We keep hearing the same thing from the people who look after lakes: they want oil traces and chlorophyll mapped over the whole water, and today two people sit in a rowing boat with a hand-held probe. I want a small unmanned catamaran that carries the probe through the water while it runs, steered by radio or along a programmed line. The probe is chosen: 35 mm across, 245 mm long, 700 g, with a rigid 6 mm cable elbow out of the side at the top. Its tip has to stay at least 50 mm under, and the crew should be able to set it a few centimetres deeper by hand.

It should survey at 1 m/s for 4 hours and have room for another 2.5 kg of sensors later. It must turn on the spot, because the reed channels are narrow. Crews launch off beaches, through weed, so it has to stand on sand without harm. Two people carry it: 22 kg at most without the extra sensors, and no more than 1.3 m long, 0.95 m wide and 0.5 m high so it goes in the van in one piece. Water from 0 °C, summer air up to 45 °C, IP67. Charging has to work without opening anything. Somebody standing next to it must be able to stop both drives with one hand, a lost radio link must stop it too, and one leak shouldn't cost us the boat.

We'll sell about ten a year. I'd like parts and labour under €6,000 without the probe, and no more than €4,000 in tooling for the whole product. How and where things get made is up to you.

## Design

**What the lake and the van ask for**

Energy comes first. I budget 80 W for the whole boat at 1 m/s, so four hours take 320 Wh. For mass I aim at 17.6 kg, or 20.1 kg with the extra sensors. My estimate is 2 kg higher, so I take the loads at 22.1 kg.

Three loads matter. Two people lifting put 22.1 × 9.81 / 2 = 108 N on each handle. A hard landing on one hull, taken as three times the weight, is 650 N, or 325 N at each of that hull's two cross sleeves, which the inner skin may have to take alone because the bridge's leg stands beside it. The third is heat: plastic hulls and a metal bridge grow differently.

**Steering without a rudder**

One propeller and a rudder can't turn a boat on the spot. Two propellers 660 mm apart can: 39 N ahead on one side and astern on the other give up to 39 × 0.66 = 26 N m, somewhat less in practice because a nozzle works worse astern. This also removes the rudder's linkage and seals.

**A battery in each hull**

One 237 Wh pack lasts 237 / 80 = 3.0 hours, which is too short. Two give 5.9 hours. A double pack under the bridge would put 2.7 kg high up and send motor current through outside plugs. I put one pack low in each hull, under its own speed controller, so only logic supply and signals cross to the bridge.

**Hulls from two tools**

Ten boats need forty half shells a year. Laminating them costs hours apiece, and a closed moulding tool would exceed the tooling budget. I form the halves from ASA in open tools. The port outer half has the same shape as the starboard inner one, so two tools serve all four shells; only the routed holes differ.

Forming leaves the 3 mm skin anywhere from 2 to 3.8 mm thick. The shaped straps and the bulkheads therefore lie in a 1 mm bed of gap-filling adhesive behind a lip that is sanded to fit. The halves meet edge to edge, and a 32 mm strap backs the seam along stem, keel and lower transom; 20 mm straps of ASA sheet back it higher up and under the deck. Two bulkheads make three compartments, with foam in bow and stern.

The shaped linings are printed in PA12, as are the hatch frame, battery tray and most thruster parts. At 10 to 40 of each a year, printing needs no tools and allows curved bonding faces. Sealing seats are reamed, or sealed with epoxy or paint.

**One folded plate as bridge and lid**

Two cross tubes would need clamps, a deck and a lid for the electronics. One 4 mm plate of 5052 aluminium, laser-cut and folded four times by 45°, replaces them. Its flat top closes the electronics box and modem housing, and four legs reach down the inner hull faces. Lifting hardly loads it: 108 N at 58 mm between hand and hull centre is 6.3 N m, or 21 MPa across the two legs at their holes. A hard landing loads it far more: 325 N at 76 mm from the aft leg to the hull's centre is 25 N m, or about 180 MPa beside the slot. 5052-H32 yields at roughly 190 MPa, so the legs aren't shown to hold. They must be worked out for this load before release, and widened or thickened if need be. The countersunk heads of the probe holder go about 2.5 mm deep and would cut through a 2 mm plate.

Four M8 rods join hulls and bridge. At 12 N m each pulls 7.5 kN: 205 MPa in the thread, which asks for cold-drawn 316 bar. Aluminium sleeves of 14 × 9 mm take the clamping at 83 MPa, so the skin isn't crushed. Bonded doublers join sleeve to skin and seal the holes. Even without them, a landing puts only 325 / (14 × 2) = 12 MPa on skin 2 mm thick, against about 40 MPa at which ASA yields.

Between the rods, 445 mm apart, a hull grows 0.74 mm more than the bridge from 20 to 45 °C. Only the fore legs are clamped. The aft legs have slots that slide 2 mm each way on their sleeves, with 0.2 mm of clearance under the washer.

**Thrusters that run full of water**

A motor inside the hull would need a shaft seal, which wears in sandy water. I use a potted frameless motor that runs flooded, with a 5 mm shaft in two water-lubricated plastic bushes and no gearing.

At 3,300 rpm and 0.35 N m the shaft gives 121 W. An ideal nozzle with this outlet ring, 39 mm outside and 21 mm inside radius, turns that into 58 N at standstill. I count on two thirds, 39 N. About half acts on the nozzle, so the blades carry 20 N; at 76 mm pitch that takes 20 × 0.076 / 2π = 0.24 N m. The rest of the rated 0.35 N m covers blade drag, and the peak is 0.5 N m. At 300 rpm per volt the motor would idle at 4,440 rpm on 14.8 V, so the speed is within reach at the pack's nominal voltage. Near empty, at about 12 V, it idles at 3,600 rpm, and the thrust left then is still to be worked out. Even the full 39 N on the aft bush's flange is only about 0.5 MPa.

A ribbed guard keeps weed out of the inlet. A skeg ahead of each nozzle takes the ground: the boat rests on the stems' feet and the skegs, with the nozzles about 7 mm clear. The bracket's screws end in blind inserts, so none goes through the hull. Steel sleeves carry their clamping force past the nylon. The motor lead enters through a stainless penetrator with two O-rings, and its plug passes the same seat, so once it is unplugged under the hatch, a thruster is changed from outside.

**The probe ahead of the wash**

The probe hangs near the bridge's front edge, 587 mm ahead of the propellers' datum, in water that they haven't stirred. A slit acetal sleeve, turned and milled, clamps it with one screw. The cable elbow slides in the slit, giving 30 mm of travel between the clamp screw and a 20 mm spacer, which is glued under the bridge inside the sleeve. A motorised slide would add a drive and a seal for a setting made by hand.

**Current, leads and stopping**

From each pack the current runs through a 20 A fuse to a RUN-OFF-CHARGE switch on the hull's inner side. The controller limits the winding to 17 A; with 1.2 A for logic that makes 18.2 A, under the 25 A switch but within a tenth of the fuse. The fuse's curve must show that it carries this peak in a hot bay; otherwise the controller's limit comes down. At CHARGE a capped socket feeds the pack with the hatch shut.

One button on the bridge drops both motor relays, and a lost link sets both throttles to neutral. One plugged lead joins each hull to the electronics box. Battery packs, motors, controllers, computer, radios, connectors and probe are bought.

**Building and servicing**

Fittings and linings go into one half shell, and the other closes it. Sleeves and hatch frame follow, then a pressure test. The thruster goes on from below; propeller and tail cone go on last, from astern, and come off the same way. The battery drops through the hatch, and the drive plate holds it down on foam. The hulls are then bolted to the bridge, and the probe is clamped last. To change a pack later, the switch is turned to OFF, the hatch is opened, three plugs are pulled, four screws are taken out and the plate lifts out.

**Check against the brief**

- Size: met. About 1,140 mm long, 825 mm over the tie rods, 453 mm from skeg to antenna tip, against 1,300, 950 and 500 mm.
- Mass, 22 kg: to be tested. The target is 17.6 kg, but a piece-by-piece estimate reaches 19.6 kg.
- 4 hours at 1 m/s: to be tested. The packs hold 5.9 hours at 80 W, but the 80 W is an estimate.
- Extra 2.5 kg: to be tested for trim. The hulls enclose an estimated 55 litres, and a spare cable gland is fitted. Four holes for M6 screws, 100 mm apart across the boat and 50 mm along it, take these sensors near the bridge's front edge. There they lie outside the electronics box and modem housing, whose lid any further hole would open, and the sensors' weight works against the trim by the stern.
- Turning on the spot: to be tested; up to 26 N m is available.
- Radio or programmed line: control receiver, autopilot and satellite receiver are fitted, to be tested.
- Probe 50 mm under: to be tested afloat. With the boat trimmed by the stern I estimate that a probe right up against the bridge would have its tip only about 40 mm under. The 20 mm spacer between them is therefore the upper stop, so that nobody can set it higher: the tip starts about 60 mm under, and the hand setting takes it up to 30 mm deeper.
- Beach and weed: missed on soft sand; the rest is to be tested. On firm, flat ground the boat stands clear, but the skegs are only 14 mm wide and may sink into soft sand by more than the nozzles' 7 mm. Each skeg needs a broader foot, its area worked out from the load and tried on soft sand; it will cost some drag and may catch weed. A probe at its deepest clears flat ground by only about 11 mm, so crews should raise it first.
- 0 to 45 °C: met for the growth between hulls and bridge, 0.74 mm at 45 °C and 0.59 mm at 0 °C against 2 mm of slide; the rest is to be tested.
- IP67: to be tested.
- Charging closed: met. Switch and socket are worked from outside, and only the socket's cap comes off.
- Hand stop and lost link: provided, to be tested.
- One leak: to be tested. Sensors report water in battery bay and stern, but a flooded battery bay is the hard case. The buoyancy and heel that it leaves have to be calculated first, and foam added in the bay if they fall short.
- Cost and tooling: not costed, and still to be priced against €6,000 and €4,000. Two forming tools, printed small parts and the single folded bridge serve them.

The weight sits aft, so I expect about three degrees of trim by the stern. The stern compartment drains only with the bows lifted.

The model that follows still lacks the skegs' feet. They hold up its release, and must first have stood on soft sand. So do the bridge's legs, until they are shown to bear a hard landing.

design.py (build123d, millimetres) builds the pieces and their assembly, and ends with product, the parts list, where each made piece names the folder of its shop programs. Its other words: bodies: what moves as one, the first standing still; joins: how the copies of a body hold; joints: a tree, each at 0 in the pose drawn; holds_by: the pair that keeps a setting, or hand, or load; stops: copies that meet at the end of a range; cables: drawn only; order: each copy with the way it comes from, and how far; show: about six seconds of the product at work; yearly: how many are made in a year; spec: the ratings, loads, sizes and flows of such a product; drives: what moves each axis; tools: tool points with their payload; balances: it walks, flies, swims or balances. Part 1 of 4:

FILE: design.py
"""Survey catamaran. x to port, y aft from the stem heads, z up from the foot of the nozzles."""

import functools
import math

from build123d import *


def sin(degrees):
    return math.sin(math.radians(degrees))


def cos(degrees):
    return math.cos(math.radians(degrees))


def tan(degrees):
    return math.tan(math.radians(degrees))


PORT, STARBOARD = 1, -1
SIDES = (PORT, STARBOARD)
UP, DOWN = (Align.CENTER, Align.CENTER, Align.MIN), (Align.CENTER, Align.CENTER, Align.MAX)
CUT = Mode.SUBTRACT
CLEAR = {2.5: 2.9, 3: 3.4, 4: 4.5, 6: 6.6, 8: 8.5}  # clearance holes
WASHER_T, RIM_WASHER_T = 1.6, 0.8  # ISO 7089: M6 and M8; M4
INSERT_L = {3: 4, 4: 6}  # heat-set inserts, in the holes of d + 1 that their maker asks for
HEADED_INSERT, INSERT_HEAD = (6, 8), (8, 1)  # M4, under the thrusters' compression sleeves: diameter and length of body and head
BOND = 0.15  # glue line
RUBBER_T, SQUEEZE = 1.5, 0.3  # flat gaskets, squeezed by a fifth

# Hulls, here two halves of ASA formed in hollow tools
HULL_X, DECK = 330, 320
WALL, SEAM = 3, 0.16  # mean skin, and the glue line between the halves
BED, LIP = 1, 2  # the formed skin is 2 to 3.8 thick: what lines it lies in a bed of gap-filling methacrylate, behind a lip that is sanded to fit
LINING_T, KEEL_STRAP_W, STEM_STRAP_D, STEM_STRAP_END, STEM_STRAP_Z = 3, 32, 22, 100, 112  # strap behind the seam of stem and keel
EDGE_R, END_R = 10, 9  # deck edge; stem and transom
CAMBER, TRANSOM_VEE = 1.5, 2  # draft of deck and transom
PAST = 8  # the loft runs past the centre plane, to the tool's rim
BRIDGE_Y, BRIDGE_L = 365, 515
WAIST, TAPER = 60, 1.45  # half width at the bridge's front; the flat sides open aft by this angle
AFT_DEPTH, AFT_DEADRISE = 210, 5


def flank(y):
    """Half width of a hull along its flat sides."""
    return WAIST + (y - BRIDGE_Y) * tan(TAPER)


# y, half width, stem rake; then depth, deadrise and bilge radius
FORE_FRAME = (BRIDGE_Y, WAIST, 0, 234, 18, 55)
AFT_FRAME = (935, 74, 0, AFT_DEPTH, AFT_DEADRISE, 38)
HULL_ROWS = [
    (9, 13.5, 11, 222, 12, 10.5),
    (68, 27, 9, 229, 24, 24),
    (127, 38, 7, 233, 27, 35),
    (186, 47, 5, 235, 26, 44),
    (245, 53.5, 3, 235, 24, 50),
    (305, 58, 1.5, 235, 21, 54),
    FORE_FRAME,
    (425, flank(425), 0, 232, 15.5, 55),
    (500, flank(500), 0, 227, 12, 54),
    (575, flank(575), 0, 221, 9, 52),
    (650, flank(650), 0, 215.5, 6.8, 49),
    (725, flank(725), 0, 212, 5.6, 45),
    (800, flank(800), 0, 210.4, 5.1, 42),
    (870, flank(870), 0, AFT_DEPTH, AFT_DEADRISE, 40),
    AFT_FRAME,
    (1010, 74, 0.5, AFT_DEPTH, AFT_DEADRISE, 35),
    (1091, 73, 2, AFT_DEPTH, AFT_DEADRISE, 30),
]
TUCK = {1010: 2.5, 1091: 8}  # how far the chine draws in toward the transom
KEEL = DECK - AFT_DEPTH
BULKHEAD_T, BULKHEAD_FLANGE, STERN_VENT_Z = 3, 14, 303
BUTT_W, SHORT_BUTT, LONG_BUTT = 20, 120, 185  # straps behind the seam, where deck and transom are flat
SHORT_BUTT_Y, LONG_BUTT_Y, TRANSOM_BUTT_Z = (100, 430, 1010), (256, 837), 215
BOW_FOAM, STERN_FOAM, FOAM_Z = (70, 170, 140), (120, 140, 135), 160
CAP_Y, CAP_D, CAP_H, CAP_THREAD, CAP_HOLE = 268, 42, 3, 24, 25
CAP_RING_D, CAP_RING_H, CAP_SHANK, CAP_PIN_D, CAP_PIN_X, CAP_PIN_L = 38, 8, 13, 3, 7, 5
DRAIN_AT, STERN_GLAND_AT, STERN_LEAK_Y = (36, 143.5), (30, 143), 985  # x and z of the cap that drains the stern, and of the gland of its leak sensor
HULL_VENT_D, HULL_VENT_HOLE = 8, 5.2
VENT_D, VENT_HOLE = 7, 5  # snap-in, in printed walls
SOCKET_AT, CHARGE_AT, SWITCH_AT, MAIN_VENT_AT = (625, 292), (625, 262), (662, 270), (676, 302)  # y and z on the inner flank, beside the hatch
SOCKET_HOLE = 16.2
# Main switch: a 25 A cam switch of frame size 48, IEC 60947-3, with one stage. Four M4 screws on a square of 36 keep it from turning
SWITCH_PLATE, SWITCH_SEAT, SWITCH_HOLE, SWITCH_SCREWS = (48, 5), 2.5, 10, [(18 * i, 18 * k) for i in SIDES for k in SIDES]
SWITCH_BODY, SWITCH_BASE, SWITCH_STAGE, SWITCH_L, SWITCH_TAP_L, SWITCH_THROW = 45, 21, 13, 36, 12, 60
SWITCH_CLAMP = (18, 11, SWITCH_BASE + SWITCH_STAGE / 2)  # its four shrouded screw clamps: up or down, fore or aft, and behind the skin
GLAND_HOLE, GLAND_H, GLAND_THREAD, GLAND_BORE, GLAND_NUT = 12.2, 21, 9, 6.5, (18, 5)

# Tie rods through the hulls, tightened to 12 N m: 7.5 kN, or 83 MPa in the sleeve
TIE_Z, TIE_Y = DECK - 51, (399, 844)
SLEEVE_D, SLEEVE_BORE, SLEEVE_L = 14, 9, (125, 145.5)
DOUBLER_D, DOUBLER_T, DOUBLER_HUB, DOUBLER_L, DOUBLER_BORE = 50, 3, 22, 16, SLEEVE_D + 2 * BOND
# The fore leg is clamped. The aft leg slides on its sleeve, 2 each way: a hull grows 0.74 more than the bridge from 20 to 45 C
LEG_SLOT, LEG_FLOAT, SLIDE_WASHER = (SLEEVE_D + 4.3, SLEEVE_D + 0.3), 0.2, (24, 2)
RING_D = 32
LEG_PAD, PAD_T = (56, 40), 2
ROD_D, ROD_OUT, ROD_THREAD, ROD_TIP_D, ROD_NECK, ROD_END, ROD_EYE, ROD_EYE_D = 8, 9, 14, 6, 19, 29, 25, 3
CLIP_WIRE, CLIP_LEG, CLIP_TAIL, CLIP_R, CLIP_HOOK, HOOK_R, CLIP_DROOP = 2.5, 118, 18, 7, 5, 4.5, 4

# Hatches
HATCH_Y, COVER_W, COVER_L, COVER_H, COVER_R, COVER_CHAMFER = 617, 90, 280, 18, 6, 4
COVER_SKIRT, COVER_CBORE, COAMING_H, COAMING_PLAY = 3, (7.6, 4), 11, 0.4
COVER_DEPTH = 9  # the skirt ends above the deck, so that water drains
COVER_Z = COAMING_H - COVER_DEPTH
OPENING_W, OPENING_L, OPENING_R = 55, 236, 6
SEAL_W, SEAL_T, SEAL_ROOM = 4.5, 4, 2.7  # foam seals, squeezed by a third
COVER_SCREWS = [(x, y) for x in (-37, 37) for y in (-105, 0, 105)]
DECK_CUT = (67, 245, 9)  # width amidships, length, corner radius

# Battery in each hull, and the drive plate that holds it down; both lie straight under the hatch
BATTERY = (45, 192, 76)
TRAY_L, TRAY_END, TRAY_Z, TRAY_T, TRAY_W, TRAY_PLAY = 222, 740, 140, 3, 52, 0.5
RIB_T, TRAY_RIBS, STRINGER_X, CHEEK_L, LEAD_IN = 4, (-109, -36, 36, 109), 20, 26, (2, 10)
KEELSON_Z, STRAP_W, STRAP_T, STRAP_LOOP = 100, 20, 1.5, 12
PLATE, PLATE_Z = (51, 218, 3), 230
NOTCH, NOTCH_L = 31, (54, 12)  # the plate's fore notch leaves the pack's plug free; both clear the ear of a fuse holder
PLATE_SCREWS = [(20.5 * i, 103 * k) for i in SIDES for k in SIDES]
HOLD_DOWN, HOLD_DOWN_Y = (40, 30, 16), 38  # squeezed to 14
FUSE, FUSE_Y, FUSE_EAR = (36, 13, 14), 116.5, 12  # in-line holders on the tray's two ledges: the main fuse forward, the charge fuse aft
FUSE_SCREWS = [(0, k * (FUSE_EAR - FUSE_Y)) for k in SIDES]
LOOM_AT, LOOM_EARS = (0, -36), [(-19, -12), (19, -12)]
LOGIC_FUSE_AT, LOGIC_FUSE_EARS = (-17, 18), [(0, -20)]
RELAY_AT, RELAY_EARS = (10, 18), [(0, -20)]
ESC_AT, ESC_EARS = (0, 68), [(-18, 0), (18, 0)]
EAR_T, TAB_H = 3, 16
LEAK_AT, ARCH_Z = (24, 116), 306  # the leak sensor in the bilge; the highest leads arch over the plate at this height

# Thrusters: z runs aft from the stator base's front face and x is up
THRUSTER_Y, NOZZLE_R, THROAT_R, NOZZLE_Z0, NOZZLE_Z1 = 990, 48.5, 39, 4, 58
HUB_R, BASE_T, SKIRT_R, SKIRT_Z, TUBE_D, TUBE_Z, BUSH_D = 21, 6, 19.3, 13, 11.7, 29, 7
STATOR_D, STATOR_BORE, STATOR_Z, STATOR_L = 30, 12, 8, 20  # bonded on the tube, 0.15 off centre at most in an air gap of 0.5
ROTOR_D, ROTOR_BORE, MAGNET_BORE, ROTOR_Z, ROTOR_L = 37, 34, 31, 9, 25
SHAFT_D, SHAFT_L, BELL_Z, END_PLAY, BUSH_FLANGE = 5, 50, 38, 0.2, 1
BELL_FRONT, BELL_BOSS_D, BELL_SPIGOT_L = TUBE_Z + BUSH_FLANGE + END_PLAY, 11, 3
BELL_BORE, BELL_SPIGOT_D = SHAFT_D - 0.02, ROTOR_BORE - 0.08  # pressed on the shaft; bonded in the magnet ring
COLLAR_D, COLLAR_L, COLLAR_BORE = 13, 7, SHAFT_D + 0.04
PROP_R, PROP_PITCH, PROP_Z, PROP_WALL, BLADE_Z, BLADES, PROP_SCREW_R = 38, 76, 14, 3, 28, 3, 11
BLADE_SECTIONS = [(15, 20, 3.6), (23, 27, 3.2), (31, 33, 2.6), (39, 32, 2)]  # radius, chord, thickness
ARM_ANGLES, ARM_R, ARM_W, ARM_Z, ARM_SEAT, ARM_PILOT, ARM_PILOT_L = (45, 135, 225, 315), 43.3, 7, 13, 46, 2.3, 10.5
GUARD_L, GUARD_RIBS, NOSE_L, NOSE_SEAT, NOSE_SCREW_R, LEAD_R, LEAD_HOLE = 14, 16, 27, 20, 15, 12.5, 6.6
FLOOD_D, FLOOD_Z, FLOOD_ANGLE = 4, -5, 45  # water reaches the front bush through the guard's hub
TAIL_Z, TAIL_L, VANE_L, FINGER_RING_R = 44.5, 38, 10, 30
VANE_T, VANE_R, VANE_PLAY, TAIL_SCREW_R, TAIL_EAR_D, TAIL_EAR_T = 2.4, 41, 0.2, 45.5, 9, 4
MOUNT_R, MOUNT_Z, MOUNT_PAD, MOUNT_PITCH = 52, 34, (32, 40), (20, 28)

# Skeg and thruster bracket, and the pad that closes the window in the bottom above them
BRACKET, BRACKET_Y, BRACKET_Z = (68, 232), 966, NOZZLE_R + MOUNT_R
LIMITER, LIMITER_FLANGE = (7, 4), (10, 1)  # compression sleeves: at 1 N m a screw's 1.25 kN goes from steel to brass at 55 MPa, and none through the nylon
BRACKET_SCREWS = [(x, y) for x in (-17, 17) for y in (872, 934, 1062)]
MOUNT_SCREWS = [(i * MOUNT_PITCH[0] / 2, THRUSTER_Y + MOUNT_Z + k * MOUNT_PITCH[1] / 2) for i in SIDES for k in SIDES]
SKEG_T, SKEG_ROOT, SKEG_TOE, SKEG_HEEL = 14, 858, 918, 945
KEEL_CUT = (56, 216, 9)  # width amidships, length, corner radius
BACKING, BACKING_FACE, BACKING_TOP, SUMP_D = (84, 238), KEEL - 1.5, KEEL + 12, 8
LEAD_D, LEAD_Y, LEAD_BEND, LEAD_Z = 6, 918, 27, NOZZLE_R + LEAD_R  # the motor's lead rises inside the skeg
PIPE_D, PIPE_BORE, PIPE_Z, PIPE_BEND, PIPE_LEAN, PIPE_L = 22, 17, 135, 50, 50, 75  # standpipe; its mouth is above the water line
PENETRATOR_SEAT, PENETRATOR_L, PENETRATOR_FLANGE, POTTING = 16, 17, (20, 3), (10, 12)
PENETRATOR_D, O_RING, O_GROOVE, O_RING_Z = PENETRATOR_SEAT - 0.15, (12.5, 2), (12.8, 3), (5.5, 11.5)
GUARD_BORE = PENETRATOR_FLANGE[0] + 1  # the weed guard passes over the potted penetrator

# Bridge
SHEET, BEND_R, TOP, SHOULDER = 4, 5, DECK + 54, 33
SKIRT_END, LEG_END, LEG_W, LEG_FOOT, LEG_R = DECK + 2, DECK - 69, 76, 68, 13
SETBACK = (BEND_R + SHEET) * tan(22.5)
FOLD = PAD_T + SHOULDER + SETBACK  # from a hull's face in to the edge of the flat top
UNDER = TOP - SHEET
HANDLE_Y, HANDLE_L, HANDLE_TOP, HANDLE_H, HANDLE_W, HANDLE_BAR, HANDLE_PITCH, HANDLE_FOOT, HANDLE_RECESS = 617, 160, 130, 44, 25, 13, 136, 15, 15
HANDLE_SEAT = 9  # the screws' heads lie sunk in the floor of the recesses
PROBE_AT, PROBE_D, HOLDER_D, HOLDER_L = (-90, 403), 35, 52, 96
PROBE_L, PROBE_NECK, PROBE_TRAVEL, ELBOW_D, ELBOW_Z = 245, 9, 30, 6, 5
PROBE_SPACER = (34, 20)  # diameter and length; the upper stop, which keeps the probe's tip 50 under water
PROBE_TOP = UNDER - PROBE_SPACER[1] - PROBE_NECK
CLAMP_Z = ELBOW_Z - ELBOW_D / 2 - PROBE_NECK - PROBE_SPACER[1] - PROBE_TRAVEL - 2  # the probe's elbow comes down on the clamp screw
SENSORS_AT = (60, 410)  # middle of the four M6 holes for later sensors
SENSOR_HOLES = [(SENSORS_AT[0] + 50 * i, SENSORS_AT[1] + 25 * k) for i in SIDES for k in SIDES]
HOLDER_BORE, HOLDER_TURN, SLIT_W, HOLDER_TAP_L, HOLDER_DRILL_L = PROBE_D + 0.2, 45, ELBOW_D + 1.5, 14, 17
HOLDER_SCREW_R = (HOLDER_D + HOLDER_BORE) / 4
CLAMP_R, CLAMP_SEAT, NOTCH_W, NOTCH_R, NOTCH_FLOOR = 21, 9, 15, 3.2, 17.3
NUT_SLOT_W, NUT_SLOT_R, NUT_SLOT_END = 7.1, 2.2, 16.9  # for the clamp's locknut, ISO 10511 M4, 7 across flats
WHIP_X, AERIAL_Y, WHIP_D, WHIP_L, WHIP_HOLE = 139, 772, 10.5, 79, 6.5
POST_D, POST_TOP_D, POST_H, POST_FLARE, POST_THREAD, POST_STUB, POST_BORE, DOME_D, DOME_H = 22, 28, 48, 10, 14, 15, 7, 65, 13
POST_FLATS, POST_PLAY, POST_SEAL = 12.5, 0.3, (14.7, 17.33, 1.5, 0.22)  # bonded seal M14: bore, inside of its steel ring, thickness, lip
POST_LAND = (POST_SEAL[0] - 0.2, POST_SEAL[2] - 0.2)  # diameter and height of the land that centres the seal
POST_Z = TOP + POST_SEAL[2]
POST_TAP, POST_TAP_L, POST_DRILL_L = 12, 13, 17  # M12 x 1 for the antenna's stud
COAX_Y, COWL_Y, COWL, COWL_SLOT = 482, 525, (16, 40, 7), (10, 31)
COWL_WAY, COAX_HOLE, COAX_PLUG_H = 7, 6.5, 16
TETHER_Y, BUTTON_Y, SERVICE_Y, BUTTON_HOLE = 557, 592, 633, 12.2

# Electronics box and modem housing; the bridge is the lid of both
BOX, BOX_Y0 = (190, 300, 61), 510
MODEM_BOX, MODEM_X, MODEM_Y0 = (80, 120, 68), 137, 528
CASE_T, RIM_W, RIM_H, RIM_SCREW = 3, 17, 10, 5.5
BOX_Y, MODEM_Y = BOX_Y0 + BOX[1] / 2, MODEM_Y0 + MODEM_BOX[1] / 2
BOX_SCREWS = [*((s * (BOX[0] / 2 - RIM_SCREW), y) for s in SIDES for y in (-135, -45, 45, 135)), *((x, s * (BOX[1] / 2 - RIM_SCREW)) for s in SIDES for x in (-52, 52))]
MODEM_SCREWS = [(s * (MODEM_BOX[0] / 2 - RIM_SCREW), y) for s in SIDES for y in (-45, 45)]
POD, POD_X = (30, 40, 27), 80
PORT_LEAD_AT, STARBOARD_LEAD_AT, COAX_AT, PROBE_SOCKET_AT, SPARE_AT = (-56, -38), (76, -32), (-30, -21), (-4, -27), (POD_X, -74)
LINK_Y, LINK_Z, MODEM_GLAND_Z = 750, -38, -34
SHELF, SHELF_Y, SHELF_Z, STANDOFF_D, STANDOFF_L = (146, 244, 2), 668, UNDER - BOX[2] + 8, 4.2, 8
SHELF_SCREWS = [(x, y) for x in (-66, 66) for y in (-36, 114)]
BOARD, BOARD_R, BOARD_AT = (130, 70, 1.6), 3, (0, -80)
BOARD_HOLES = [(x, y) for x in (-60, 60) for y in (-30, 30)]
PORT_HEADER, STARBOARD_HEADER, PROBE_HEADER = (-42, -33), (42, -33), (0, -33)
STOP_HEADER, COMPUTER_HEADER, AUTOPILOT_HEADER = (0, 16), (-30, 29), (35, 29)
COMPUTER_AT, AUTOPILOT_AT, RECEIVER_AT, GNSS_AT = (-22, 6), (-20, 62), (-34, 102), (38, 102)
COMPUTER_HOLES = [(x, y) for x in (-39, 19) for y in (-24.5, 24.5)]  # Raspberry Pi pattern 58 x 49


# ---------------------------------------------------------------- places

def frame(origin, z, x=(0, 0, 1)):
    """A place whose z points along z, with its x as near to x as can be."""
    z, x = Vector(z).normalized(), Vector(x)
    return Location(Plane(origin, x - z * x.dot(z), z))


def hull(side):
    return Pos(side * HULL_X, 0, 0)


def on_flank(face, y, z):
    """On a hull's flat +x or -x side, facing out."""
    return frame((face * flank(y), y, z), (face * cos(TAPER), -sin(TAPER), 0))


def on_bow(face):
    """Where the cap and the vent sit on the curved bow, facing out."""
    point, normal = hull_body(0).find_intersection_points(Axis((200, CAP_Y, TIE_Z), (-1, 0, 0)))[0]
    return frame((face * point.X, point.Y, point.Z), (face * abs(normal.X), -abs(normal.Y), 0))


def under_deck(y):
    """Inside the hull, across the seam, facing in."""
    return frame((0, y, DECK - WALL - BUTT_W / 2 * tan(CAMBER)), (0, 0, -1), (0, 1, 0))


def on_transom(z):
    """Inside the hull, across the seam, facing in."""
    y, _, rake, *_ = HULL_ROWS[-1]
    return frame((0, y + END_R - WALL - (DECK - z) * tan(rake) - BUTT_W / 2 * tan(TRANSOM_VEE), z), (0, -cos(rake), sin(rake)))


def on_drain(face):
    """Low on the transom, beside the seam's strap, facing out."""
    (x, z), (y, _, rake, *_) = DRAIN_AT, HULL_ROWS[-1]
    return frame((face * x, y + END_R - (DECK - z) * tan(rake) - x * tan(TRANSOM_VEE), z), (face * tan(TRANSOM_VEE), 1, -tan(rake)))


def on_tie(side, k):
    """On the inner face of a hull, at the fore (0) or aft (1) tie rod."""
    return on_flank(-side, TIE_Y[k], TIE_Z)


def beam(k):
    """The hull's width along a tie rod."""
    return 2 * flank(TIE_Y[k]) / (cos(TAPER) - sin(TAPER) * tan(TAPER))


def on_outer_doubler(side, k):
    """Where a tie rod meets the inside of a hull's outer skin, facing out."""
    point = (on_tie(side, k) * lift((WALL + BOND) / cos(2 * TAPER) - beam(k))).position
    return frame(point, (side * cos(TAPER), -sin(TAPER), 0), (0, 0, side))


def fold(side):
    """The front end of the edge of the bridge's flat top; y runs along the fold."""
    return Pos(side * (HULL_X - WAIST), BRIDGE_Y, TOP) * Rot(0, 0, side * TAPER) * Pos(-side * FOLD, 0, 0)


def on_shoulder(side):
    return fold(side) * Pos(side * (SETBACK + SHOULDER / 2), HANDLE_Y - BRIDGE_Y, -SHOULDER / 2) * Rot(0, side * 45, 0) * Rot(0, 0, 90)


def thruster(side):
    return hull(side) * frame((0, THRUSTER_Y, NOZZLE_R), (0, 1, 0))


def on_front(x, z, y):
    return frame((x, y, z), (0, -1, 0))


def standpipe():
    """Foot, start and end of the bend, and mouth of its centre line."""
    knee = Vector(0, LEAD_Y - PIPE_BEND * (1 - cos(PIPE_LEAN)), PIPE_Z + PIPE_BEND * sin(PIPE_LEAN))
    return Vector(0, LEAD_Y, BACKING_TOP), Vector(0, LEAD_Y, PIPE_Z), knee, knee + Vector(0, -sin(PIPE_LEAN), cos(PIPE_LEAN)) * PIPE_L


def lift(z):
    return Pos(0, 0, z)


FLIP = Rot(180, 0, 0)
HOLDER = Pos(*PROBE_AT, UNDER) * Rot(0, 0, HOLDER_TURN)
PROBE = Pos(*PROBE_AT, PROBE_TOP) * Rot(0, 0, HOLDER_TURN)
HOLDER_SCREWS = [(HOLDER_SCREW_R * cos(a), HOLDER_SCREW_R * sin(a)) for a in (45, 135, 225, 315)]
CLAMP = frame((CLAMP_R, -CLAMP_SEAT, CLAMP_Z), (0, -1, 0))
ARM_SCREWS = [Rot(0, 0, a) * frame((ARM_SEAT, 0, ARM_Z), (1, 0, 0)) for a in ARM_ANGLES]
TAIL_SCREWS = [Rot(0, 0, a) * Pos(TAIL_SCREW_R, 0, NOZZLE_Z1) for a in ARM_ANGLES]
# On their inserts, facing the screws' heads: the six that hold the bracket to the hull, and the four that hold the nozzle to the bracket
BRACKET_SEATS, MOUNT_SEATS = [Pos(x, y, BACKING_FACE) * FLIP for x, y in BRACKET_SCREWS], [Pos(x, y, BRACKET_Z) for x, y in MOUNT_SCREWS]
BOX_GLANDS = [on_front(x, z, -BOX[1] / 2) for x, z in (PORT_LEAD_AT, STARBOARD_LEAD_AT, SPARE_AT)]
BOX_COAX, LINK_SOCKET = on_front(*COAX_AT, -BOX[1] / 2), frame((BOX[0] / 2, LINK_Y - BOX_Y, LINK_Z), (1, 0, 0))
PROBE_SOCKET = on_front(*PROBE_SOCKET_AT, -BOX[1] / 2)
BOX_VENT, MODEM_VENT = frame((0, BOX[1] / 2, -30), (0, 1, 0)), frame((-22, MODEM_BOX[1] / 2, -25), (0, 1, 0))
STERN_VENT, STERN_GLAND = (on_front(*at, AFT_FRAME[0] - BULKHEAD_T / 2) for at in ((0, STERN_VENT_Z), STERN_GLAND_AT))
MODEM_COAX, MODEM_LINK = on_front(WHIP_X - MODEM_X, MODEM_GLAND_Z, -MODEM_BOX[1] / 2), frame((20, MODEM_BOX[1] / 2, LINK_Z), (0, 1, 0))
BOX_HOLES = [*((p, GLAND_HOLE) for p in BOX_GLANDS), (BOX_COAX, COAX_HOLE), (PROBE_SOCKET, SOCKET_HOLE), (LINK_SOCKET, SOCKET_HOLE), (BOX_VENT, VENT_HOLE)]
MODEM_HOLES = [(MODEM_COAX, COAX_HOLE), (MODEM_LINK, GLAND_HOLE), (MODEM_VENT, VENT_HOLE)]


def shell_holes(side, face):
    """The round holes of one half shell, all but the drain above the water: place on the skin and diameter."""
    if face == side:
        return [*((on_tie(side, k) * lift(-beam(k)) * FLIP, SLEEVE_D + 0.2) for k in (0, 1)), (on_bow(face), HULL_VENT_HOLE)]
    fittings = ((SOCKET_AT, SOCKET_HOLE), (CHARGE_AT, SOCKET_HOLE), (SWITCH_AT, SWITCH_HOLE), (MAIN_VENT_AT, HULL_VENT_HOLE))
    return [*((on_tie(side, k), SLEEVE_D + 0.2) for k in (0, 1)), (on_bow(face), CAP_HOLE), (on_drain(face), CAP_HOLE), *((on_flank(face, *at), size) for at, size in fittings),
            *((on_flank(face, *SWITCH_AT) * Pos(x, y), CLEAR[4]) for x, y in SWITCH_SCREWS)]


def top_holes():
    """The round holes of the bridge's flat top: x, y, diameter."""
    return [*((x, BOX_Y + y, CLEAR[4]) for x, y in BOX_SCREWS), *((MODEM_X + x, MODEM_Y + y, CLEAR[4]) for x, y in MODEM_SCREWS),
            *((s * WHIP_X, AERIAL_Y, WHIP_HOLE) for s in SIDES), (WHIP_X, COAX_Y, COAX_HOLE),
            (0, TETHER_Y, CLEAR[4]), (0, BUTTON_Y, BUTTON_HOLE), (0, SERVICE_Y, SOCKET_HOLE), *((x, y, CLEAR[6]) for x, y in SENSOR_HOLES)]


# ---------------------------------------------------------------- hulls

def hull_corners(row, inset, reach=0.0, slope=0.0, vee=0.0, inner=0.0):
    """Deck centre, deck edge, chine and keel of a half section that lies inset within the skin."""
    y, half, rake, depth, deadrise, _ = row
    half += slope * reach - inset * (1 if reach else math.hypot(1, slope))
    top, keel = DECK - inset, DECK - depth + inset / cos(deadrise)
    chine = half - TUCK.get(y, 0)
    outline = ((inner, top - inner * tan(CAMBER)), (half, top - half * tan(CAMBER)), (chine, keel + chine * tan(deadrise)), (inner, keel + inner * tan(deadrise)))
    return [Vector(x, y + reach - (DECK - z) * tan(rake) - x * tan(vee), z) for x, z in outline]


def hull_section(row, inset, reach=0.0, slope=0.0, vee=0.0, inner=-PAST):
    corners = hull_corners(row, inset, reach, slope, vee, inner)
    with BuildLine(mode=Mode.PRIVATE) as section:
        FilletPolyline(*corners, radius=[EDGE_R - inset, row[5] - inset])
        Line(corners[-1], corners[0])
    return section.wire()


@functools.cache
def hull_body(inset):
    """The +x half of a hull as a solid, inset within its skin: a loft with a rounded stem and transom."""
    rows, inner, radius = HULL_ROWS, -PAST - inset / 3, END_R - inset
    near = [(rows[max(k - 1, 0)], rows[min(k + 1, len(rows) - 1)]) for k in range(len(rows))]
    slopes = [(b[1] - a[1]) / (b[0] - a[0]) for a, b in near]
    middle = [hull_section(row, inset, 0, slope, TRANSOM_VEE * (row is rows[-1]), inner) for row, slope in zip(rows, slopes)]
    ends = [[middle[k], *(hull_section(rows[k], inset + radius * (1 - cos(a)), way * radius * sin(a), slopes[k], vee, inner) for a in range(15, 91, 15))]
            for k, way, vee in ((0, -1, 0), (-1, 1, TRANSOM_VEE))]
    return Solid.make_loft(middle).fuse(*(Solid.make_loft(end) for end in ends), glue=True)


def opening(size, inset):
    """Of the hatch or the keel's window; its long edges run parallel to the hull's flat sides."""
    width, length, radius = size
    with BuildSketch(mode=Mode.PRIVATE) as outline:
        RectangleRounded(width - 2 * inset, length - 2 * inset, radius - inset, rotation=-TAPER)
        split(bisect_by=Plane.YZ)
        mirror(about=Plane.YZ)
    return outline.sketch


@functools.cache
def shell_blank(face):
    with BuildPart(mode=Mode.PRIVATE) as blank:
        add(hull_body(0))
        add(hull_body(WALL), mode=CUT)
        split(bisect_by=Plane.YZ.offset(SEAM / 2))
        with BuildSketch(Plane.XY.offset(DECK + 1)):  # hatch opening
            with Locations((0, HATCH_Y)):
                add(opening(DECK_CUT, 0))
        extrude(amount=-3 * WALL, mode=CUT)
        with BuildSketch(Plane.XY.offset(KEEL - 1)):  # window for the backing pad
            with Locations((0, BRACKET_Y)):
                add(opening(KEEL_CUT, 0))
        extrude(amount=3 * WALL, mode=CUT)
        if face < 0:
            mirror(about=Plane.YZ, mode=Mode.REPLACE)
    return blank.part


def half_shell(side, face):
    blank, holes = shell_blank(face), shell_holes(side, face)
    with BuildPart() as shell:
        add(blank)
        for place, diameter in holes:
            with Locations(place):
                Cylinder(diameter / 2, 4 * WALL, mode=CUT)
    return shell.part


def make_port_outer_shell():
    return half_shell(PORT, 1)


def make_port_inner_shell():
    return half_shell(PORT, -1)


def make_starboard_outer_shell():
    return half_shell(STARBOARD, -1)


def make_starboard_inner_shell():
    return half_shell(STARBOARD, 1)


def within(inset, half_width, *outline):
    """The +x half of what lies inset within the skin, no further out than half_width, and inside an outline of (y, z) points."""
    with BuildPart(mode=Mode.PRIVATE) as room:
        with BuildSketch(Plane.YZ):
            Polygon(*outline, align=None)
        extrude(amount=half_width, dir=(1, 0, 0))
        add(hull_body(inset), mode=Mode.INTERSECT)
    return room.part


def between(y0, y1, z0=0, z1=DECK):
    return (y0, z0), (y1, z0), (y1, z1), (y0, z1)


def glue_bed(half_width, *outline):
    """The room that a lining leaves for its adhesive."""
    with BuildPart(mode=Mode.PRIVATE) as bed:
        with BuildSketch(Plane.YZ):
            Polygon(*outline, align=None)
        extrude(amount=half_width, both=True)
        add(hull_body(WALL + BED), mode=CUT)
    return bed.part


def seam_strap(*outline):
    """Laps 16 onto each half shell: it brings their edges into line, and takes the knocks on stem and keel off the butt."""
    with BuildPart(mode=Mode.PRIVATE) as strap:
        add(within(WALL + BOND, KEEL_STRAP_W / 2, *outline))
        add(glue_bed(KEEL_STRAP_W / 2 - LIP, *between(-100, 1200)), mode=CUT)
        add(hull_body(WALL + BED + LINING_T), mode=CUT)
        mirror(about=Plane.YZ)
    return strap.part


def make_stem_strap():
    def behind(z):
        return STEM_STRAP_D - (DECK - z) * tan(HULL_ROWS[0][2]), z

    with BuildPart() as strap:
        add(seam_strap((-60, 0), (STEM_STRAP_END, 0), (STEM_STRAP_END, STEM_STRAP_Z), behind(STEM_STRAP_Z), behind(DECK), (-60, DECK)))
    return strap.part


def make_keel_strap():
    with BuildPart() as strap:
        add(seam_strap(*between(STEM_STRAP_END + BOND, FORE_FRAME[0] + BULKHEAD_T / 2 - BULKHEAD_FLANGE - BOND, 0, TRAY_Z)))
    return strap.part


def bulkhead(y, way, saddle=False):
    """A web at y, with a bonding flange all round that points forward (-1) or aft (1); with a saddle, it straddles the backing pad."""
    back = y - way * BULKHEAD_T / 2
    with BuildPart(mode=Mode.PRIVATE) as dish:
        add(within(WALL + BOND, 80, *between(*sorted((back, back + way * BULKHEAD_FLANGE)))))
        add(glue_bed(80, *between(*sorted((back + way * LIP, back + 2 * way * BULKHEAD_FLANGE)))), mode=CUT)
        add(within(WALL + BED + LINING_T, 80, *between(*sorted((back + way * BULKHEAD_T, back + 2 * way * BULKHEAD_FLANGE)), (BACKING_TOP + BOND + LINING_T) * saddle)), mode=CUT)
        mirror(about=Plane.YZ)
        if saddle:
            with Locations((0, y, BACKING_TOP + BOND)):
                Box(BACKING[0] + 2 * BOND, 3 * BULKHEAD_FLANGE, 20, align=DOWN, mode=CUT)
    return dish.part


def make_fore_bulkhead():
    with BuildPart() as wall:
        add(bulkhead(FORE_FRAME[0], -1))
    return wall.part


def make_aft_bulkhead():
    with BuildPart() as wall:
        add(bulkhead(AFT_FRAME[0], 1, saddle=True))
        with Locations(STERN_VENT):
            Hole(VENT_HOLE / 2, BULKHEAD_T + 1)
        with Locations(STERN_GLAND):
            Hole(GLAND_HOLE / 2, BULKHEAD_T + 1)
    return wall.part


def butt_strap(length):
    with BuildPart() as strap:
        with BuildSketch():
            RectangleRounded(length, BUTT_W, 3)
        extrude(amount=WALL)
    return strap.part


def make_short_butt_strap():
    return butt_strap(SHORT_BUTT)


def make_long_butt_strap():
    return butt_strap(LONG_BUTT)


def make_bow_foam():
    with BuildPart() as foam:
        Box(*BOW_FOAM, align=(Align.CENTER, Align.MAX, Align.MIN))
    return foam.part


def make_stern_foam():
    with BuildPart() as foam:
        Box(*STERN_FOAM, align=(Align.CENTER, Align.MIN, Align.MIN))
    return foam.part


def sleeve_end(k):
    """How far a sleeve stands out of the inner face: the fore one ends on its leg, the aft one runs on through its leg's slot."""
    return PAD_T + k * (SHEET + LEG_FLOAT)


def cross_sleeve(k):
    """It runs on through the leg's pad, so that the tie rod clamps the sleeve and not the skin."""
    with BuildPart() as sleeve:
        with Locations(lift(sleeve_end(k))):
            Cylinder(SLEEVE_D / 2, SLEEVE_L[k] + sleeve_end(k), align=DOWN)
        chamfer(sleeve.edges().filter_by(GeomType.CIRCLE), 0.3)
        Hole(SLEEVE_BORE / 2)
    return sleeve.part


def make_fore_sleeve():
    return cross_sleeve(0)


def make_aft_sleeve():
    return cross_sleeve(1)


def doubler(skew):
    """Bonded inside the skin round a sleeve: its flange laps 18 onto the skin, and its hub 16 onto the sleeve."""
    with BuildPart() as boss:
        with BuildSketch(Plane.XZ):
            rim, hub = DOUBLER_D / 2, DOUBLER_HUB / 2
            Polygon((0, 0), (rim, 0), (rim, 1 - DOUBLER_T), (hub + 3, -DOUBLER_T), (hub, -DOUBLER_T - 3), (hub, -DOUBLER_L), (0, -DOUBLER_L), align=None)
        revolve(axis=Axis.Z)
        Cylinder(DOUBLER_BORE / 2, 3 * DOUBLER_L, rotation=(skew, 0, 0), mode=CUT)
        chamfer([wire.edge() for face in boss.faces().filter_by(Plane.XY) for wire in face.inner_wires()], 0.8)
    return boss.part


def make_inner_doubler():
    return doubler(0)


def make_outer_doubler():
    """The sleeve is square to the inner skin, so it meets the outer one askew."""
    return doubler(2 * TAPER)


def make_sleeve_ring():
    """Its underside lies on the hull's skin, its top is square to the tie rod."""
    with BuildPart() as ring:
        Cylinder(RING_D / 2, 6, align=DOWN)
        chamfer(ring.edges().sort_by(Axis.Z)[-1], 1.2)
        Hole(SLEEVE_D / 2 + 0.1)
        split(bisect_by=Plane(lift(beam(0) - SLEEVE_L[0] + 0.05) * Rot(2 * TAPER, 0, 0)))
    return ring.part


def make_leg_pad():
    with BuildPart() as pad:
        with BuildSketch():
            with Locations((4, 0)):
                RectangleRounded(LEG_PAD[1], LEG_PAD[0], 10)
            SlotOverall(LEG_SLOT[0] + 1, LEG_SLOT[1] + 1, rotation=90, mode=CUT)
        extrude(amount=PAD_T)
    return pad.part


def tie_rod(k):
    start = -SLEEVE_L[k] - ROD_OUT
    with BuildPart() as rod:
        with BuildSketch(Plane.XZ):
            r, tip = ROD_D / 2, ROD_TIP_D / 2
            Polygon((0, start), (r - 1, start), (r, start + 1), (r, ROD_NECK - 1), (tip, ROD_NECK), (tip, ROD_END - 0.6), (tip - 0.6, ROD_END), (0, ROD_END), align=None)
        revolve(axis=Axis.Z)
        with Locations(lift(ROD_EYE)):  # for the split ring or the safety clip
            Cylinder(ROD_EYE_D / 2, ROD_D, rotation=(0, 90, 0), mode=CUT)
    return rod.part


def make_fore_tie_rod():
    return tie_rod(0)


def make_aft_tie_rod():
    return tie_rod(1)


# Straights and (turn, angle, radius) bends of the safety clip: the leg through the rod, the eye, and the sprung leg that hooks round the first one behind the rod
HOOK_SPAN = 2 * CLIP_R - (HOOK_R - CLIP_WIRE)
HOOK_LEAN = round(math.degrees(math.asin(HOOK_R / HOOK_SPAN)))
CLIP_PATH = [CLIP_LEG + CLIP_TAIL, (0, 180, CLIP_R), CLIP_LEG + CLIP_HOOK - HOOK_R, (HOOK_LEAN, 90, HOOK_R), HOOK_SPAN * cos(HOOK_LEAN) - HOOK_R, (-90, 185, HOOK_R), 5]


def make_safety_clip():
    point, way, toward = Vector(-CLIP_TAIL, 0, 0), Vector(1, 0, 0), Vector(0, 1, 0)
    with BuildPart() as clip:
        with BuildLine():
            for step in CLIP_PATH:
                if isinstance(step, tuple):
                    turn, angle, radius = step
                    toward = toward.rotate(Axis((0, 0, 0), way), turn)
                    pin = Axis((0, 0, 0), way.cross(toward))
                    point = ThreePointArc(*(point + (toward - toward.rotate(pin, a)) * radius for a in (0, angle / 2, angle))) @ 1
                    way, toward = way.rotate(pin, angle), toward.rotate(pin, angle)
                else:
                    point = Line(point, point + way * step) @ 1
        with BuildSketch(Plane.YZ.offset(-CLIP_TAIL)):
            Circle(CLIP_WIRE / 2)
        sweep()
    return clip.part


def make_cap():
    with BuildPart() as cap:
        Cylinder(CAP_D / 2, CAP_H, align=UP)
        chamfer(cap.edges().sort_by(Axis.Z)[-1], 1)
        Cylinder(CAP_THREAD / 2, CAP_SHANK, align=DOWN)
        chamfer(cap.edges().sort_by(Axis.Z)[0], 1.2)
        with BuildSketch(Plane.XZ):  # thread relief
            with Locations((CAP_THREAD / 2, -1.5)):
                Rectangle(2.4, 3)
        revolve(axis=Axis.Z, mode=CUT)
        with Locations(*((s * CAP_PIN_X, 0, CAP_H) for s in SIDES)):  # for a pin spanner
            Hole(CAP_PIN_D / 2, CAP_PIN_L)
    return cap.part


def flat_gasket(outside, bore):
    with BuildPart() as gasket:
        with BuildSketch():
            Circle(outside / 2)
            Circle(bore / 2, mode=CUT)
        extrude(amount=RUBBER_T)
    return gasket.part


def make_cap_gasket():
    return flat_gasket(CAP_RING_D, CAP_HOLE)


def make_cap_ring():
    with BuildPart() as ring:
        Cylinder(CAP_RING_D / 2, CAP_RING_H, align=DOWN)
        Hole(CAP_THREAD / 2)
    return ring.part


def vee_prism(z, angle, sign, length):
    """What lies above a deck (sign -1) or a bottom (sign 1) whose ridge is at z."""
    with BuildPart(mode=Mode.PRIVATE) as prism:
        with BuildSketch(Plane.XZ):
            edge = z + sign * 80 * tan(angle)
            Polygon((-80, edge), (0, z), (80, edge), (80, z + 60), (-80, z + 60), align=None)
        extrude(amount=length, both=True)
    return prism.part


def make_hatch_frame():
    width, length = (size - 2 * (COVER_SKIRT + COAMING_PLAY) for size in (COVER_W, COVER_L))
    with BuildPart() as coaming:
        with BuildSketch(Plane.XY.offset(COAMING_H)):
            RectangleRounded(width, length, COVER_R)
        extrude(amount=-COAMING_H - WALL)
        add(vee_prism(BOND / 2, CAMBER, -1, COVER_L), mode=Mode.INTERSECT)
        with BuildSketch(Plane.XY.offset(1)):  # spigot into the deck
            add(opening(DECK_CUT, 2 * BOND))
        extrude(amount=-8)
        with BuildSketch(Plane.XY.offset(COAMING_H)):
            RectangleRounded(OPENING_W, OPENING_L, OPENING_R)
        extrude(amount=-2 * COAMING_H, mode=CUT)
        with BuildSketch(Plane.XY.offset(COAMING_H)):  # rebate of the gasket
            RectangleRounded(OPENING_W + 2 * SEAL_W + 1, OPENING_L + 2 * SEAL_W + 1, OPENING_R + SEAL_W + 0.5)
        extrude(amount=-SEAL_ROOM, mode=CUT)
        with Locations(*((x, y, COAMING_H) for x, y in COVER_SCREWS)):
            Hole(2.5, 9)
    return coaming.part


def foam_seal(width, length, radius):
    """A ring of foam round an opening."""
    with BuildPart() as seal:
        with BuildSketch():
            RectangleRounded(width + 2 * SEAL_W, length + 2 * SEAL_W, radius + SEAL_W)
            RectangleRounded(width, length, radius, mode=CUT)
        extrude(amount=SEAL_T)
    return seal.part


def make_hatch_gasket():
    return foam_seal(OPENING_W, OPENING_L, OPENING_R)


def make_hatch_cover():
    with BuildPart() as cover:
        with BuildSketch():
            RectangleRounded(COVER_W, COVER_L, COVER_R)
        extrude(amount=COVER_H)
        chamfer(cover.faces().sort_by(Axis.Z)[-1].edges(), COVER_CHAMFER)
        with BuildSketch():  # goes over the frame
            RectangleRounded(COVER_W - 2 * COVER_SKIRT, COVER_L - 2 * COVER_SKIRT, COVER_R)
        extrude(amount=COVER_DEPTH, mode=CUT)
        with Locations(*((x, y, COVER_H) for x, y in COVER_SCREWS)):
            CounterBoreHole(CLEAR[4] / 2, COVER_CBORE[0] / 2, COVER_CBORE[1])
    return cover.part


def make_battery_tray():
    floor, room = TRAY_Z - TRAY_T, [size + 2 * TRAY_PLAY for size in BATTERY[:2]]
    with BuildPart() as tray:
        with Locations(*((0, HATCH_Y + y, TRAY_Z) for y in TRAY_RIBS)):  # saddles that are bonded to the bottom
            Box(44, RIB_T, 50, align=(Align.MIN, Align.CENTER, Align.MAX))
        with Locations((STRINGER_X, HATCH_Y, TRAY_Z)):
            Box(TRAY_T, TRAY_L, 50, align=DOWN)
        add(hull_body(WALL + BED), mode=Mode.INTERSECT)
        mirror(about=Plane.YZ)
        with Locations((0, HATCH_Y, floor - 6)):  # limber holes
            Box(KEEL_STRAP_W / 2, TRAY_L, 50, align=DOWN, mode=CUT)
        with Locations((0, HATCH_Y, floor)):
            Box(TRAY_W, TRAY_L, TRAY_T, align=UP)
            Box(TRAY_W, STRAP_W + 10, TRAY_T, align=UP, mode=CUT)  # room for the sling
        with BuildSketch(Plane.XY.offset(TRAY_Z)):  # two towers guide the pack down, and carry the drive plate
            with Locations(*((0, HATCH_Y + s * (room[1] + TRAY_T) / 2) for s in SIDES)):
                Rectangle(TRAY_W, TRAY_T)
            with Locations((0, HATCH_Y)):
                with GridLocations(TRAY_W - TRAY_T, TRAY_L - CHEEK_L, 2, 2):
                    Rectangle(TRAY_T, CHEEK_L)
        extrude(amount=PLATE_Z - TRAY_Z)
        ledge = FUSE_Y + (FUSE[1] - room[1]) / 2
        with Locations(*((0, HATCH_Y + s * (room[1] + ledge) / 2, PLATE_Z) for s in SIDES)):  # ledges for the fuse holders
            Box(TRAY_W, ledge, TRAY_T, align=DOWN)
        with Locations(*((x, HATCH_Y + y, PLATE_Z) for x, y in (*PLATE_SCREWS, *FUSE_SCREWS))):
            Box(11, 12, 11, align=DOWN)
            Hole(2, 8)
        for z, flare in ((PLATE_Z - LEAD_IN[1], 0), (PLATE_Z, LEAD_IN[0])):
            with BuildSketch(Plane.XY.offset(z)):
                with Locations((0, HATCH_Y)):
                    Rectangle(*(size + 2 * flare for size in room))
        loft(mode=CUT)
        nose, saddle = FORE_FRAME[0] + BULKHEAD_T / 2 + BOND, HATCH_Y + TRAY_RIBS[0]
        add(seam_strap(*between(nose, TRAY_END, 0, TRAY_Z)))
        with Locations((-TRAY_T / 2, 0, 0)):  # keelson, up to the first saddle
            add(within(WALL + BED + 1, TRAY_T, (nose + 1, 0), (saddle, 0), (saddle, floor), (nose + 1, KEELSON_Z)))
    return tray.part


def make_hold_down():
    with BuildPart() as block:
        Box(*HOLD_DOWN, align=DOWN)
    return block.part


def plate_taps():
    units = ((LOOM_AT, LOOM_EARS), (LOGIC_FUSE_AT, LOGIC_FUSE_EARS), (RELAY_AT, RELAY_EARS), (ESC_AT, ESC_EARS))
    return [(at[0] + x, at[1] + y) for at, ears in units for x, y in ears]


def make_drive_plate():
    with BuildPart() as plate:
        with BuildSketch() as outline:
            Rectangle(*PLATE[:2])
            for way, length in zip((-1, 1), NOTCH_L):
                with Locations((0, way * PLATE[1] / 2)):
                    Rectangle(NOTCH, 2 * length, mode=CUT)
            fillet(outline.vertices(), 3)
            with Locations(*PLATE_SCREWS):
                Circle(CLEAR[3] / 2, mode=CUT)
            with Locations(*plate_taps()):
                Circle(1.5, mode=CUT)
        extrude(amount=PLATE[2])
    return plate.part


def make_backing_pad():
    """Bonded inside the bottom, with its spigot in the window. The bracket's sleeves bear on its blind inserts, so no screw goes through the hull."""
    foot, start, knee, mouth = standpipe()
    with BuildPart() as pad:
        add(within(WALL + BED, BACKING[0] / 2, *between(BRACKET_Y - BACKING[1] / 2, BRACKET_Y + BACKING[1] / 2, 0, BACKING_TOP)))
        mirror(about=Plane.YZ)
        add(seam_strap(*between(TRAY_END + BOND, 1100, 0, TRANSOM_BUTT_Z - SHORT_BUTT / 2 - 1)))
        with BuildSketch(Plane.XY.offset(BACKING_FACE)):
            with Locations((0, BRACKET_Y)):
                add(opening(KEEL_CUT, 2 * BOND))
        extrude(amount=BACKING_TOP - BACKING_FACE - 1)
        with BuildSketch(Plane.XY.offset(BACKING_TOP)):  # sump, in which the stern's leak sensor stands
            with Locations((0, 1002)):
                RectangleRounded(44, 100, 6)
        extrude(amount=-SUMP_D, mode=CUT)
        with BuildLine() as pipe:
            Line(foot, start)
            TangentArc(start, knee, tangent=(0, 0, 1))
            Line(knee, mouth)
        with BuildSketch(Plane.XY.offset(BACKING_TOP)):  # standpipe, which leads the motor's plug up toward the hatch
            with Locations((0, LEAD_Y)):
                Circle(PIPE_D / 2)
                Circle(PIPE_BORE / 2, mode=CUT)
        sweep(path=pipe.line)
        with Locations(Pos(0, LEAD_Y, BACKING_FACE) * FLIP):  # seat of the penetrator
            with Locations(lift(-PENETRATOR_L)):
                Cylinder(PIPE_BORE / 2 + 1, PENETRATOR_L, align=UP)
            CounterSinkHole(PENETRATOR_SEAT / 2, PENETRATOR_SEAT / 2 + 0.8, PENETRATOR_L + 1, 60)
        with Locations(*BRACKET_SEATS):
            CounterBoreHole(HEADED_INSERT[0] / 2, INSERT_HEAD[0] / 2 + 0.1, INSERT_HEAD[1], HEADED_INSERT[1] + 2)
    return pad.part

def make_penetrator():
    """Potted on the motor's lead and trapped by the bracket; the lead's plug passes its seat, so a thruster is changed from outside."""
    flange, height = PENETRATOR_FLANGE
    with BuildPart() as plug:
        Cylinder(flange / 2, height, align=DOWN)
        Cylinder(PENETRATOR_D / 2, PENETRATOR_L, align=UP)
        chamfer(plug.edges().sort_by(Axis.Z)[-1], 1)
        with BuildSketch(Plane.XZ):
            with Locations(*((O_GROOVE[0] / 2, z) for z in O_RING_Z)):
                Rectangle(3, O_GROOVE[1], align=(Align.MIN, Align.CENTER))
        revolve(axis=Axis.Z, mode=CUT)
        with Locations(lift(PENETRATOR_L)):
            CounterBoreHole(LEAD_HOLE / 2, POTTING[0] / 2, POTTING[1])
    return plug.part


# ---------------------------------------------------------------- thrusters

def make_thruster_bracket():
    """Its swept skeg meets the ground before the nozzle does, carries the boat ashore, and hides the motor's lead."""
    with BuildPart(mode=Mode.PRIVATE) as skeg:
        with BuildSketch(Plane.YZ):
            with BuildLine():
                top = BRACKET_Z + 4
                FilletPolyline((SKEG_ROOT, top), (SKEG_TOE, 0), (SKEG_HEEL, 0), (SKEG_HEEL, top), radius=[20, 8])
                Line((SKEG_ROOT, top), (SKEG_HEEL, top))
            make_face()
        extrude(amount=SKEG_T / 2, both=True)
        fillet([e for f in skeg.faces().filter_by(Plane.YZ) for e in f.edges() if e.center().Z < top - 1], 2.5)
    with BuildPart() as bracket:
        with BuildSketch(Plane.XY.offset(BRACKET_Z)):
            with Locations((0, BRACKET_Y)):
                RectangleRounded(*BRACKET, 14)
        extrude(amount=16)
        chamfer(bracket.faces().sort_by(Axis.Z)[0].edges(), 2)
        with Locations((0, BRACKET_Y)):
            add(vee_prism(KEEL - 2 * BOND, AFT_DEADRISE, 1, BRACKET[1]), mode=CUT)
        with BuildSketch(Plane.XY.offset(BACKING_FACE)):  # keys onto the pad's spigot
            with Locations((0, BRACKET_Y)):
                add(opening(KEEL_CUT, 0))
        extrude(amount=10, mode=CUT)
        add(skeg.part)
        with BuildSketch(Plane.XY.offset(BRACKET_Z)):  # rim that keys the nozzle's pad
            with Locations((0, THRUSTER_Y + MOUNT_Z)):
                RectangleRounded(MOUNT_PAD[0] + 8, MOUNT_PAD[1] + 8, 9)
                RectangleRounded(MOUNT_PAD[0] + 0.6, MOUNT_PAD[1] + 0.6, 5.3, mode=CUT)
        extrude(amount=-2.5)
        keyhole = PENETRATOR_FLANGE[0] + 2
        with BuildSketch(Plane.YZ):  # the lead is laid into this slot from aft
            with BuildLine():
                front, bottom, aft = LEAD_Y - LEAD_HOLE / 2, LEAD_Z - LEAD_HOLE / 2, SKEG_HEEL + keyhole / 2 + 1
                FilletPolyline((front, KEEL), (front, bottom), (aft, bottom), radius=LEAD_BEND + LEAD_HOLE / 2)
                Polyline((aft, bottom), (aft, KEEL), (front, KEEL))
            make_face()
        extrude(amount=LEAD_HOLE / 2, both=True, mode=CUT)
        with Locations((0, aft, BACKING_FACE)):  # plug and penetrator pass here
            Hole(keyhole / 2, BACKING_FACE - BRACKET_Z)
        with Locations((0, LEAD_Y, BACKING_FACE)):
            Cylinder(PENETRATOR_FLANGE[0] / 2 + 0.4, PENETRATOR_FLANGE[1] + 0.3, align=DOWN, mode=CUT)
        thickness = BACKING_FACE - BRACKET_Z
        with Locations(*(seat * lift(thickness) for seat in (*BRACKET_SEATS, *MOUNT_SEATS))):
            CounterBoreHole(LIMITER[0] / 2 + 0.1, LIMITER_FLANGE[0] / 2 + 0.25, thickness - LIMITER[1], thickness + 1)
    return bracket.part


def make_compression_sleeve():
    """Bonded into the bracket, which its flange holds; the screw draws its end onto the insert's head."""
    with BuildPart() as sleeve:
        Cylinder(LIMITER[0] / 2, LIMITER[1], align=UP)
        chamfer(sleeve.edges().sort_by(Axis.Z)[0], 0.3)
        with Locations(lift(LIMITER[1])):
            Cylinder(LIMITER_FLANGE[0] / 2, LIMITER_FLANGE[1], align=UP)
        Hole(CLEAR[4] / 2)
    return sleeve.part


def make_nozzle():
    with BuildPart() as nozzle:
        with BuildSketch(Plane.XZ):  # foil section
            with BuildLine():
                lip, heel = (NOZZLE_R - 3.5, NOZZLE_Z0), (THROAT_R + 3.5, NOZZLE_Z1)
                Spline(lip, (NOZZLE_R, 9), tangents=((1, 0), (0, 1)))
                Line((NOZZLE_R, 9), (NOZZLE_R, 20))
                TangentArc((NOZZLE_R, 20), heel, tangent=(0, 1))
                Polyline(heel, (THROAT_R + 1.5, NOZZLE_Z1), (THROAT_R, 40), (THROAT_R, 19))
                Spline((THROAT_R, 19), lip, tangents=((0, -1), (1, 0)))
            make_face()
        revolve(axis=Axis.Z)
        with BuildSketch(Plane.YZ.offset(MOUNT_R)):  # mounting pad
            with Locations((0, MOUNT_Z)):
                RectangleRounded(*MOUNT_PAD, 5)
        extrude(amount=THROAT_R + 1.5 - MOUNT_R)
        with Locations(Plane.YZ.offset(MOUNT_R) * Pos(0, MOUNT_Z)):
            with GridLocations(*MOUNT_PITCH, 2, 2):
                CounterBoreHole(HEADED_INSERT[0] / 2, INSERT_HEAD[0] / 2 + 0.1, INSERT_HEAD[1], HEADED_INSERT[1] + 2)
        with Locations(*TAIL_SCREWS):  # faired bosses for the tail cone's ears
            Cylinder(TAIL_EAR_D / 2, 10, align=DOWN)
            with Locations(lift(-10)):
                Cone(1, TAIL_EAR_D / 2, 18, align=DOWN)
            Hole(2, INSERT_L[3] + 2)
        with PolarLocations(0, 4, 45):
            with Locations((VANE_R + VANE_PLAY, 0, TAIL_Z)):  # grooves that centre and clock its vanes
                Box(10, VANE_T + 2 * VANE_PLAY, NOZZLE_Z1 - TAIL_Z, align=(Align.MAX, Align.CENTER, Align.MIN), mode=CUT)
            with Locations((ARM_R + 0.2, 0, ARM_Z + 5)):  # pockets of the arms
                Box(10, ARM_W + 0.4, 20, align=(Align.MAX, Align.CENTER, Align.MAX), mode=CUT)
        with Locations(*(place * lift(4) for place in ARM_SCREWS)):
            CounterBoreHole(1.6, 3.1, 4, 8)
    return nozzle.part


def make_tail_cone():
    """Four screws from astern take it off; the propeller then comes out through the nozzle, with the thruster on the boat."""
    front, back, ear = TAIL_Z + 1, TAIL_Z + 1 + VANE_L, NOZZLE_Z1 + TAIL_EAR_T
    with BuildPart(mode=Mode.PRIVATE) as vane:
        with BuildSketch(Plane.XZ):
            Polygon((HUB_R - 1.5, front), (VANE_R - 0.8, front), (VANE_R, front + 1.5), (VANE_R, ear), (VANE_R - 5, ear), (VANE_R - 9, back), (HUB_R - 1.5, back), align=None)
        extrude(amount=VANE_T / 2, both=True)
        with BuildSketch(Plane.XY.offset(NOZZLE_Z1)):  # ear
            Polygon((VANE_R - 4, -VANE_T / 2), (TAIL_SCREW_R - 1.5, -4), (TAIL_SCREW_R - 1.5, 4), (VANE_R - 4, VANE_T / 2), align=None)
            with Locations((TAIL_SCREW_R, 0)):
                Circle(TAIL_EAR_D / 2)
                Circle(CLEAR[3] / 2, mode=CUT)
        extrude(amount=TAIL_EAR_T)
    with BuildPart() as tail:
        with BuildSketch(Plane.XZ):  # cone, open to the front
            with BuildLine():
                for r, length in ((HUB_R, TAIL_L), (HUB_R - 2, TAIL_L - 4)):
                    Spline((r, TAIL_Z), (0, TAIL_Z + length), tangents=((0, 1), (-1, 0.7)))
                Line((HUB_R, TAIL_Z), (HUB_R - 2, TAIL_Z))
                Line((0, TAIL_Z + TAIL_L), (0, TAIL_Z + TAIL_L - 4))
            make_face()
        revolve(axis=Axis.Z)
        with BuildSketch(Plane.XZ):  # keeps a finger out of the outlet
            with Locations((FINGER_RING_R, (front + back) / 2)):
                RectangleRounded(1.8, VANE_L - 2, 0.6)
        revolve(axis=Axis.Z)
        with PolarLocations(0, 4, 45):
            add(vane.part)
    return tail.part


def make_stator_base():
    with BuildPart() as base:
        with BuildSketch(Plane.XZ):  # wall, skirt round the rotor, and the tube that carries the stator
            bore, tube = BUSH_D / 2, TUBE_D / 2
            Polygon((bore, 0), (HUB_R, 0), (HUB_R, SKIRT_Z), (SKIRT_R, SKIRT_Z), (SKIRT_R, BASE_T), (tube + 1.5, BASE_T), (tube + 1.5, STATOR_Z), (tube, STATOR_Z),
                    (tube, TUBE_Z - 0.5), (tube - 0.5, TUBE_Z), (bore, TUBE_Z), align=None)
        revolve(axis=Axis.Z)
        for angle in ARM_ANGLES:  # swept arms
            with BuildSketch(Plane(Rot(0, 0, angle) * Plane.XZ.location)):
                Polygon((HUB_R - 1, 0.5), (ARM_R - 7, ARM_Z - 4.5), (ARM_R - 7, ARM_Z + 4.5), (HUB_R - 1, SKIRT_Z - 0.5), align=None)
            extrude(amount=1.8, both=True)
        with PolarLocations(ARM_R, 4, 45):
            with Locations(lift(ARM_Z)):
                Box(9, ARM_W, 10, align=(Align.MAX, Align.CENTER, Align.CENTER))
        with Locations(*ARM_SCREWS):
            Hole(ARM_PILOT / 2, ARM_PILOT_L)
        with Locations(*((0, s * NOSE_SCREW_R, BASE_T) for s in SIDES)):
            Hole(2, BASE_T)
        with Locations((LEAD_R, 0, BASE_T)):
            Hole(LEAD_HOLE / 2, BASE_T)
    return base.part


def make_rotor_bell():
    back = ROTOR_Z + ROTOR_L
    with BuildPart() as bell:
        with BuildSketch(Plane.XZ):
            bore, boss, spigot, rim, step = BELL_BORE / 2, BELL_BOSS_D / 2, BELL_SPIGOT_D / 2, ROTOR_D / 2, back - BELL_SPIGOT_L
            Polygon((bore, BELL_FRONT + 0.3), (bore + 0.3, BELL_FRONT), (boss, BELL_FRONT), (boss, step), (spigot - 0.4, step), (spigot, step + 0.4), (spigot, back), (rim, back),
                    (rim, BELL_Z - 0.5), (rim - 0.5, BELL_Z), (bore, BELL_Z), align=None)
        revolve(axis=Axis.Z)
        with Locations(*((0, s * PROP_SCREW_R, BELL_Z) for s in SIDES)):
            Hole(1.5)
    return bell.part


def make_shaft_collar():
    with BuildPart() as collar:
        Cylinder(COLLAR_D / 2, COLLAR_L, align=DOWN)
        chamfer(collar.edges().filter_by(GeomType.CIRCLE), 0.3)
        CounterSinkHole(COLLAR_BORE / 2, SHAFT_D / 2 + 0.3, counter_sink_angle=90)
        with Locations(frame((0, 0, -COLLAR_L / 2), (1, 0, 0))):
            Cylinder(1.5, COLLAR_D, align=UP, mode=CUT)
    return collar.part
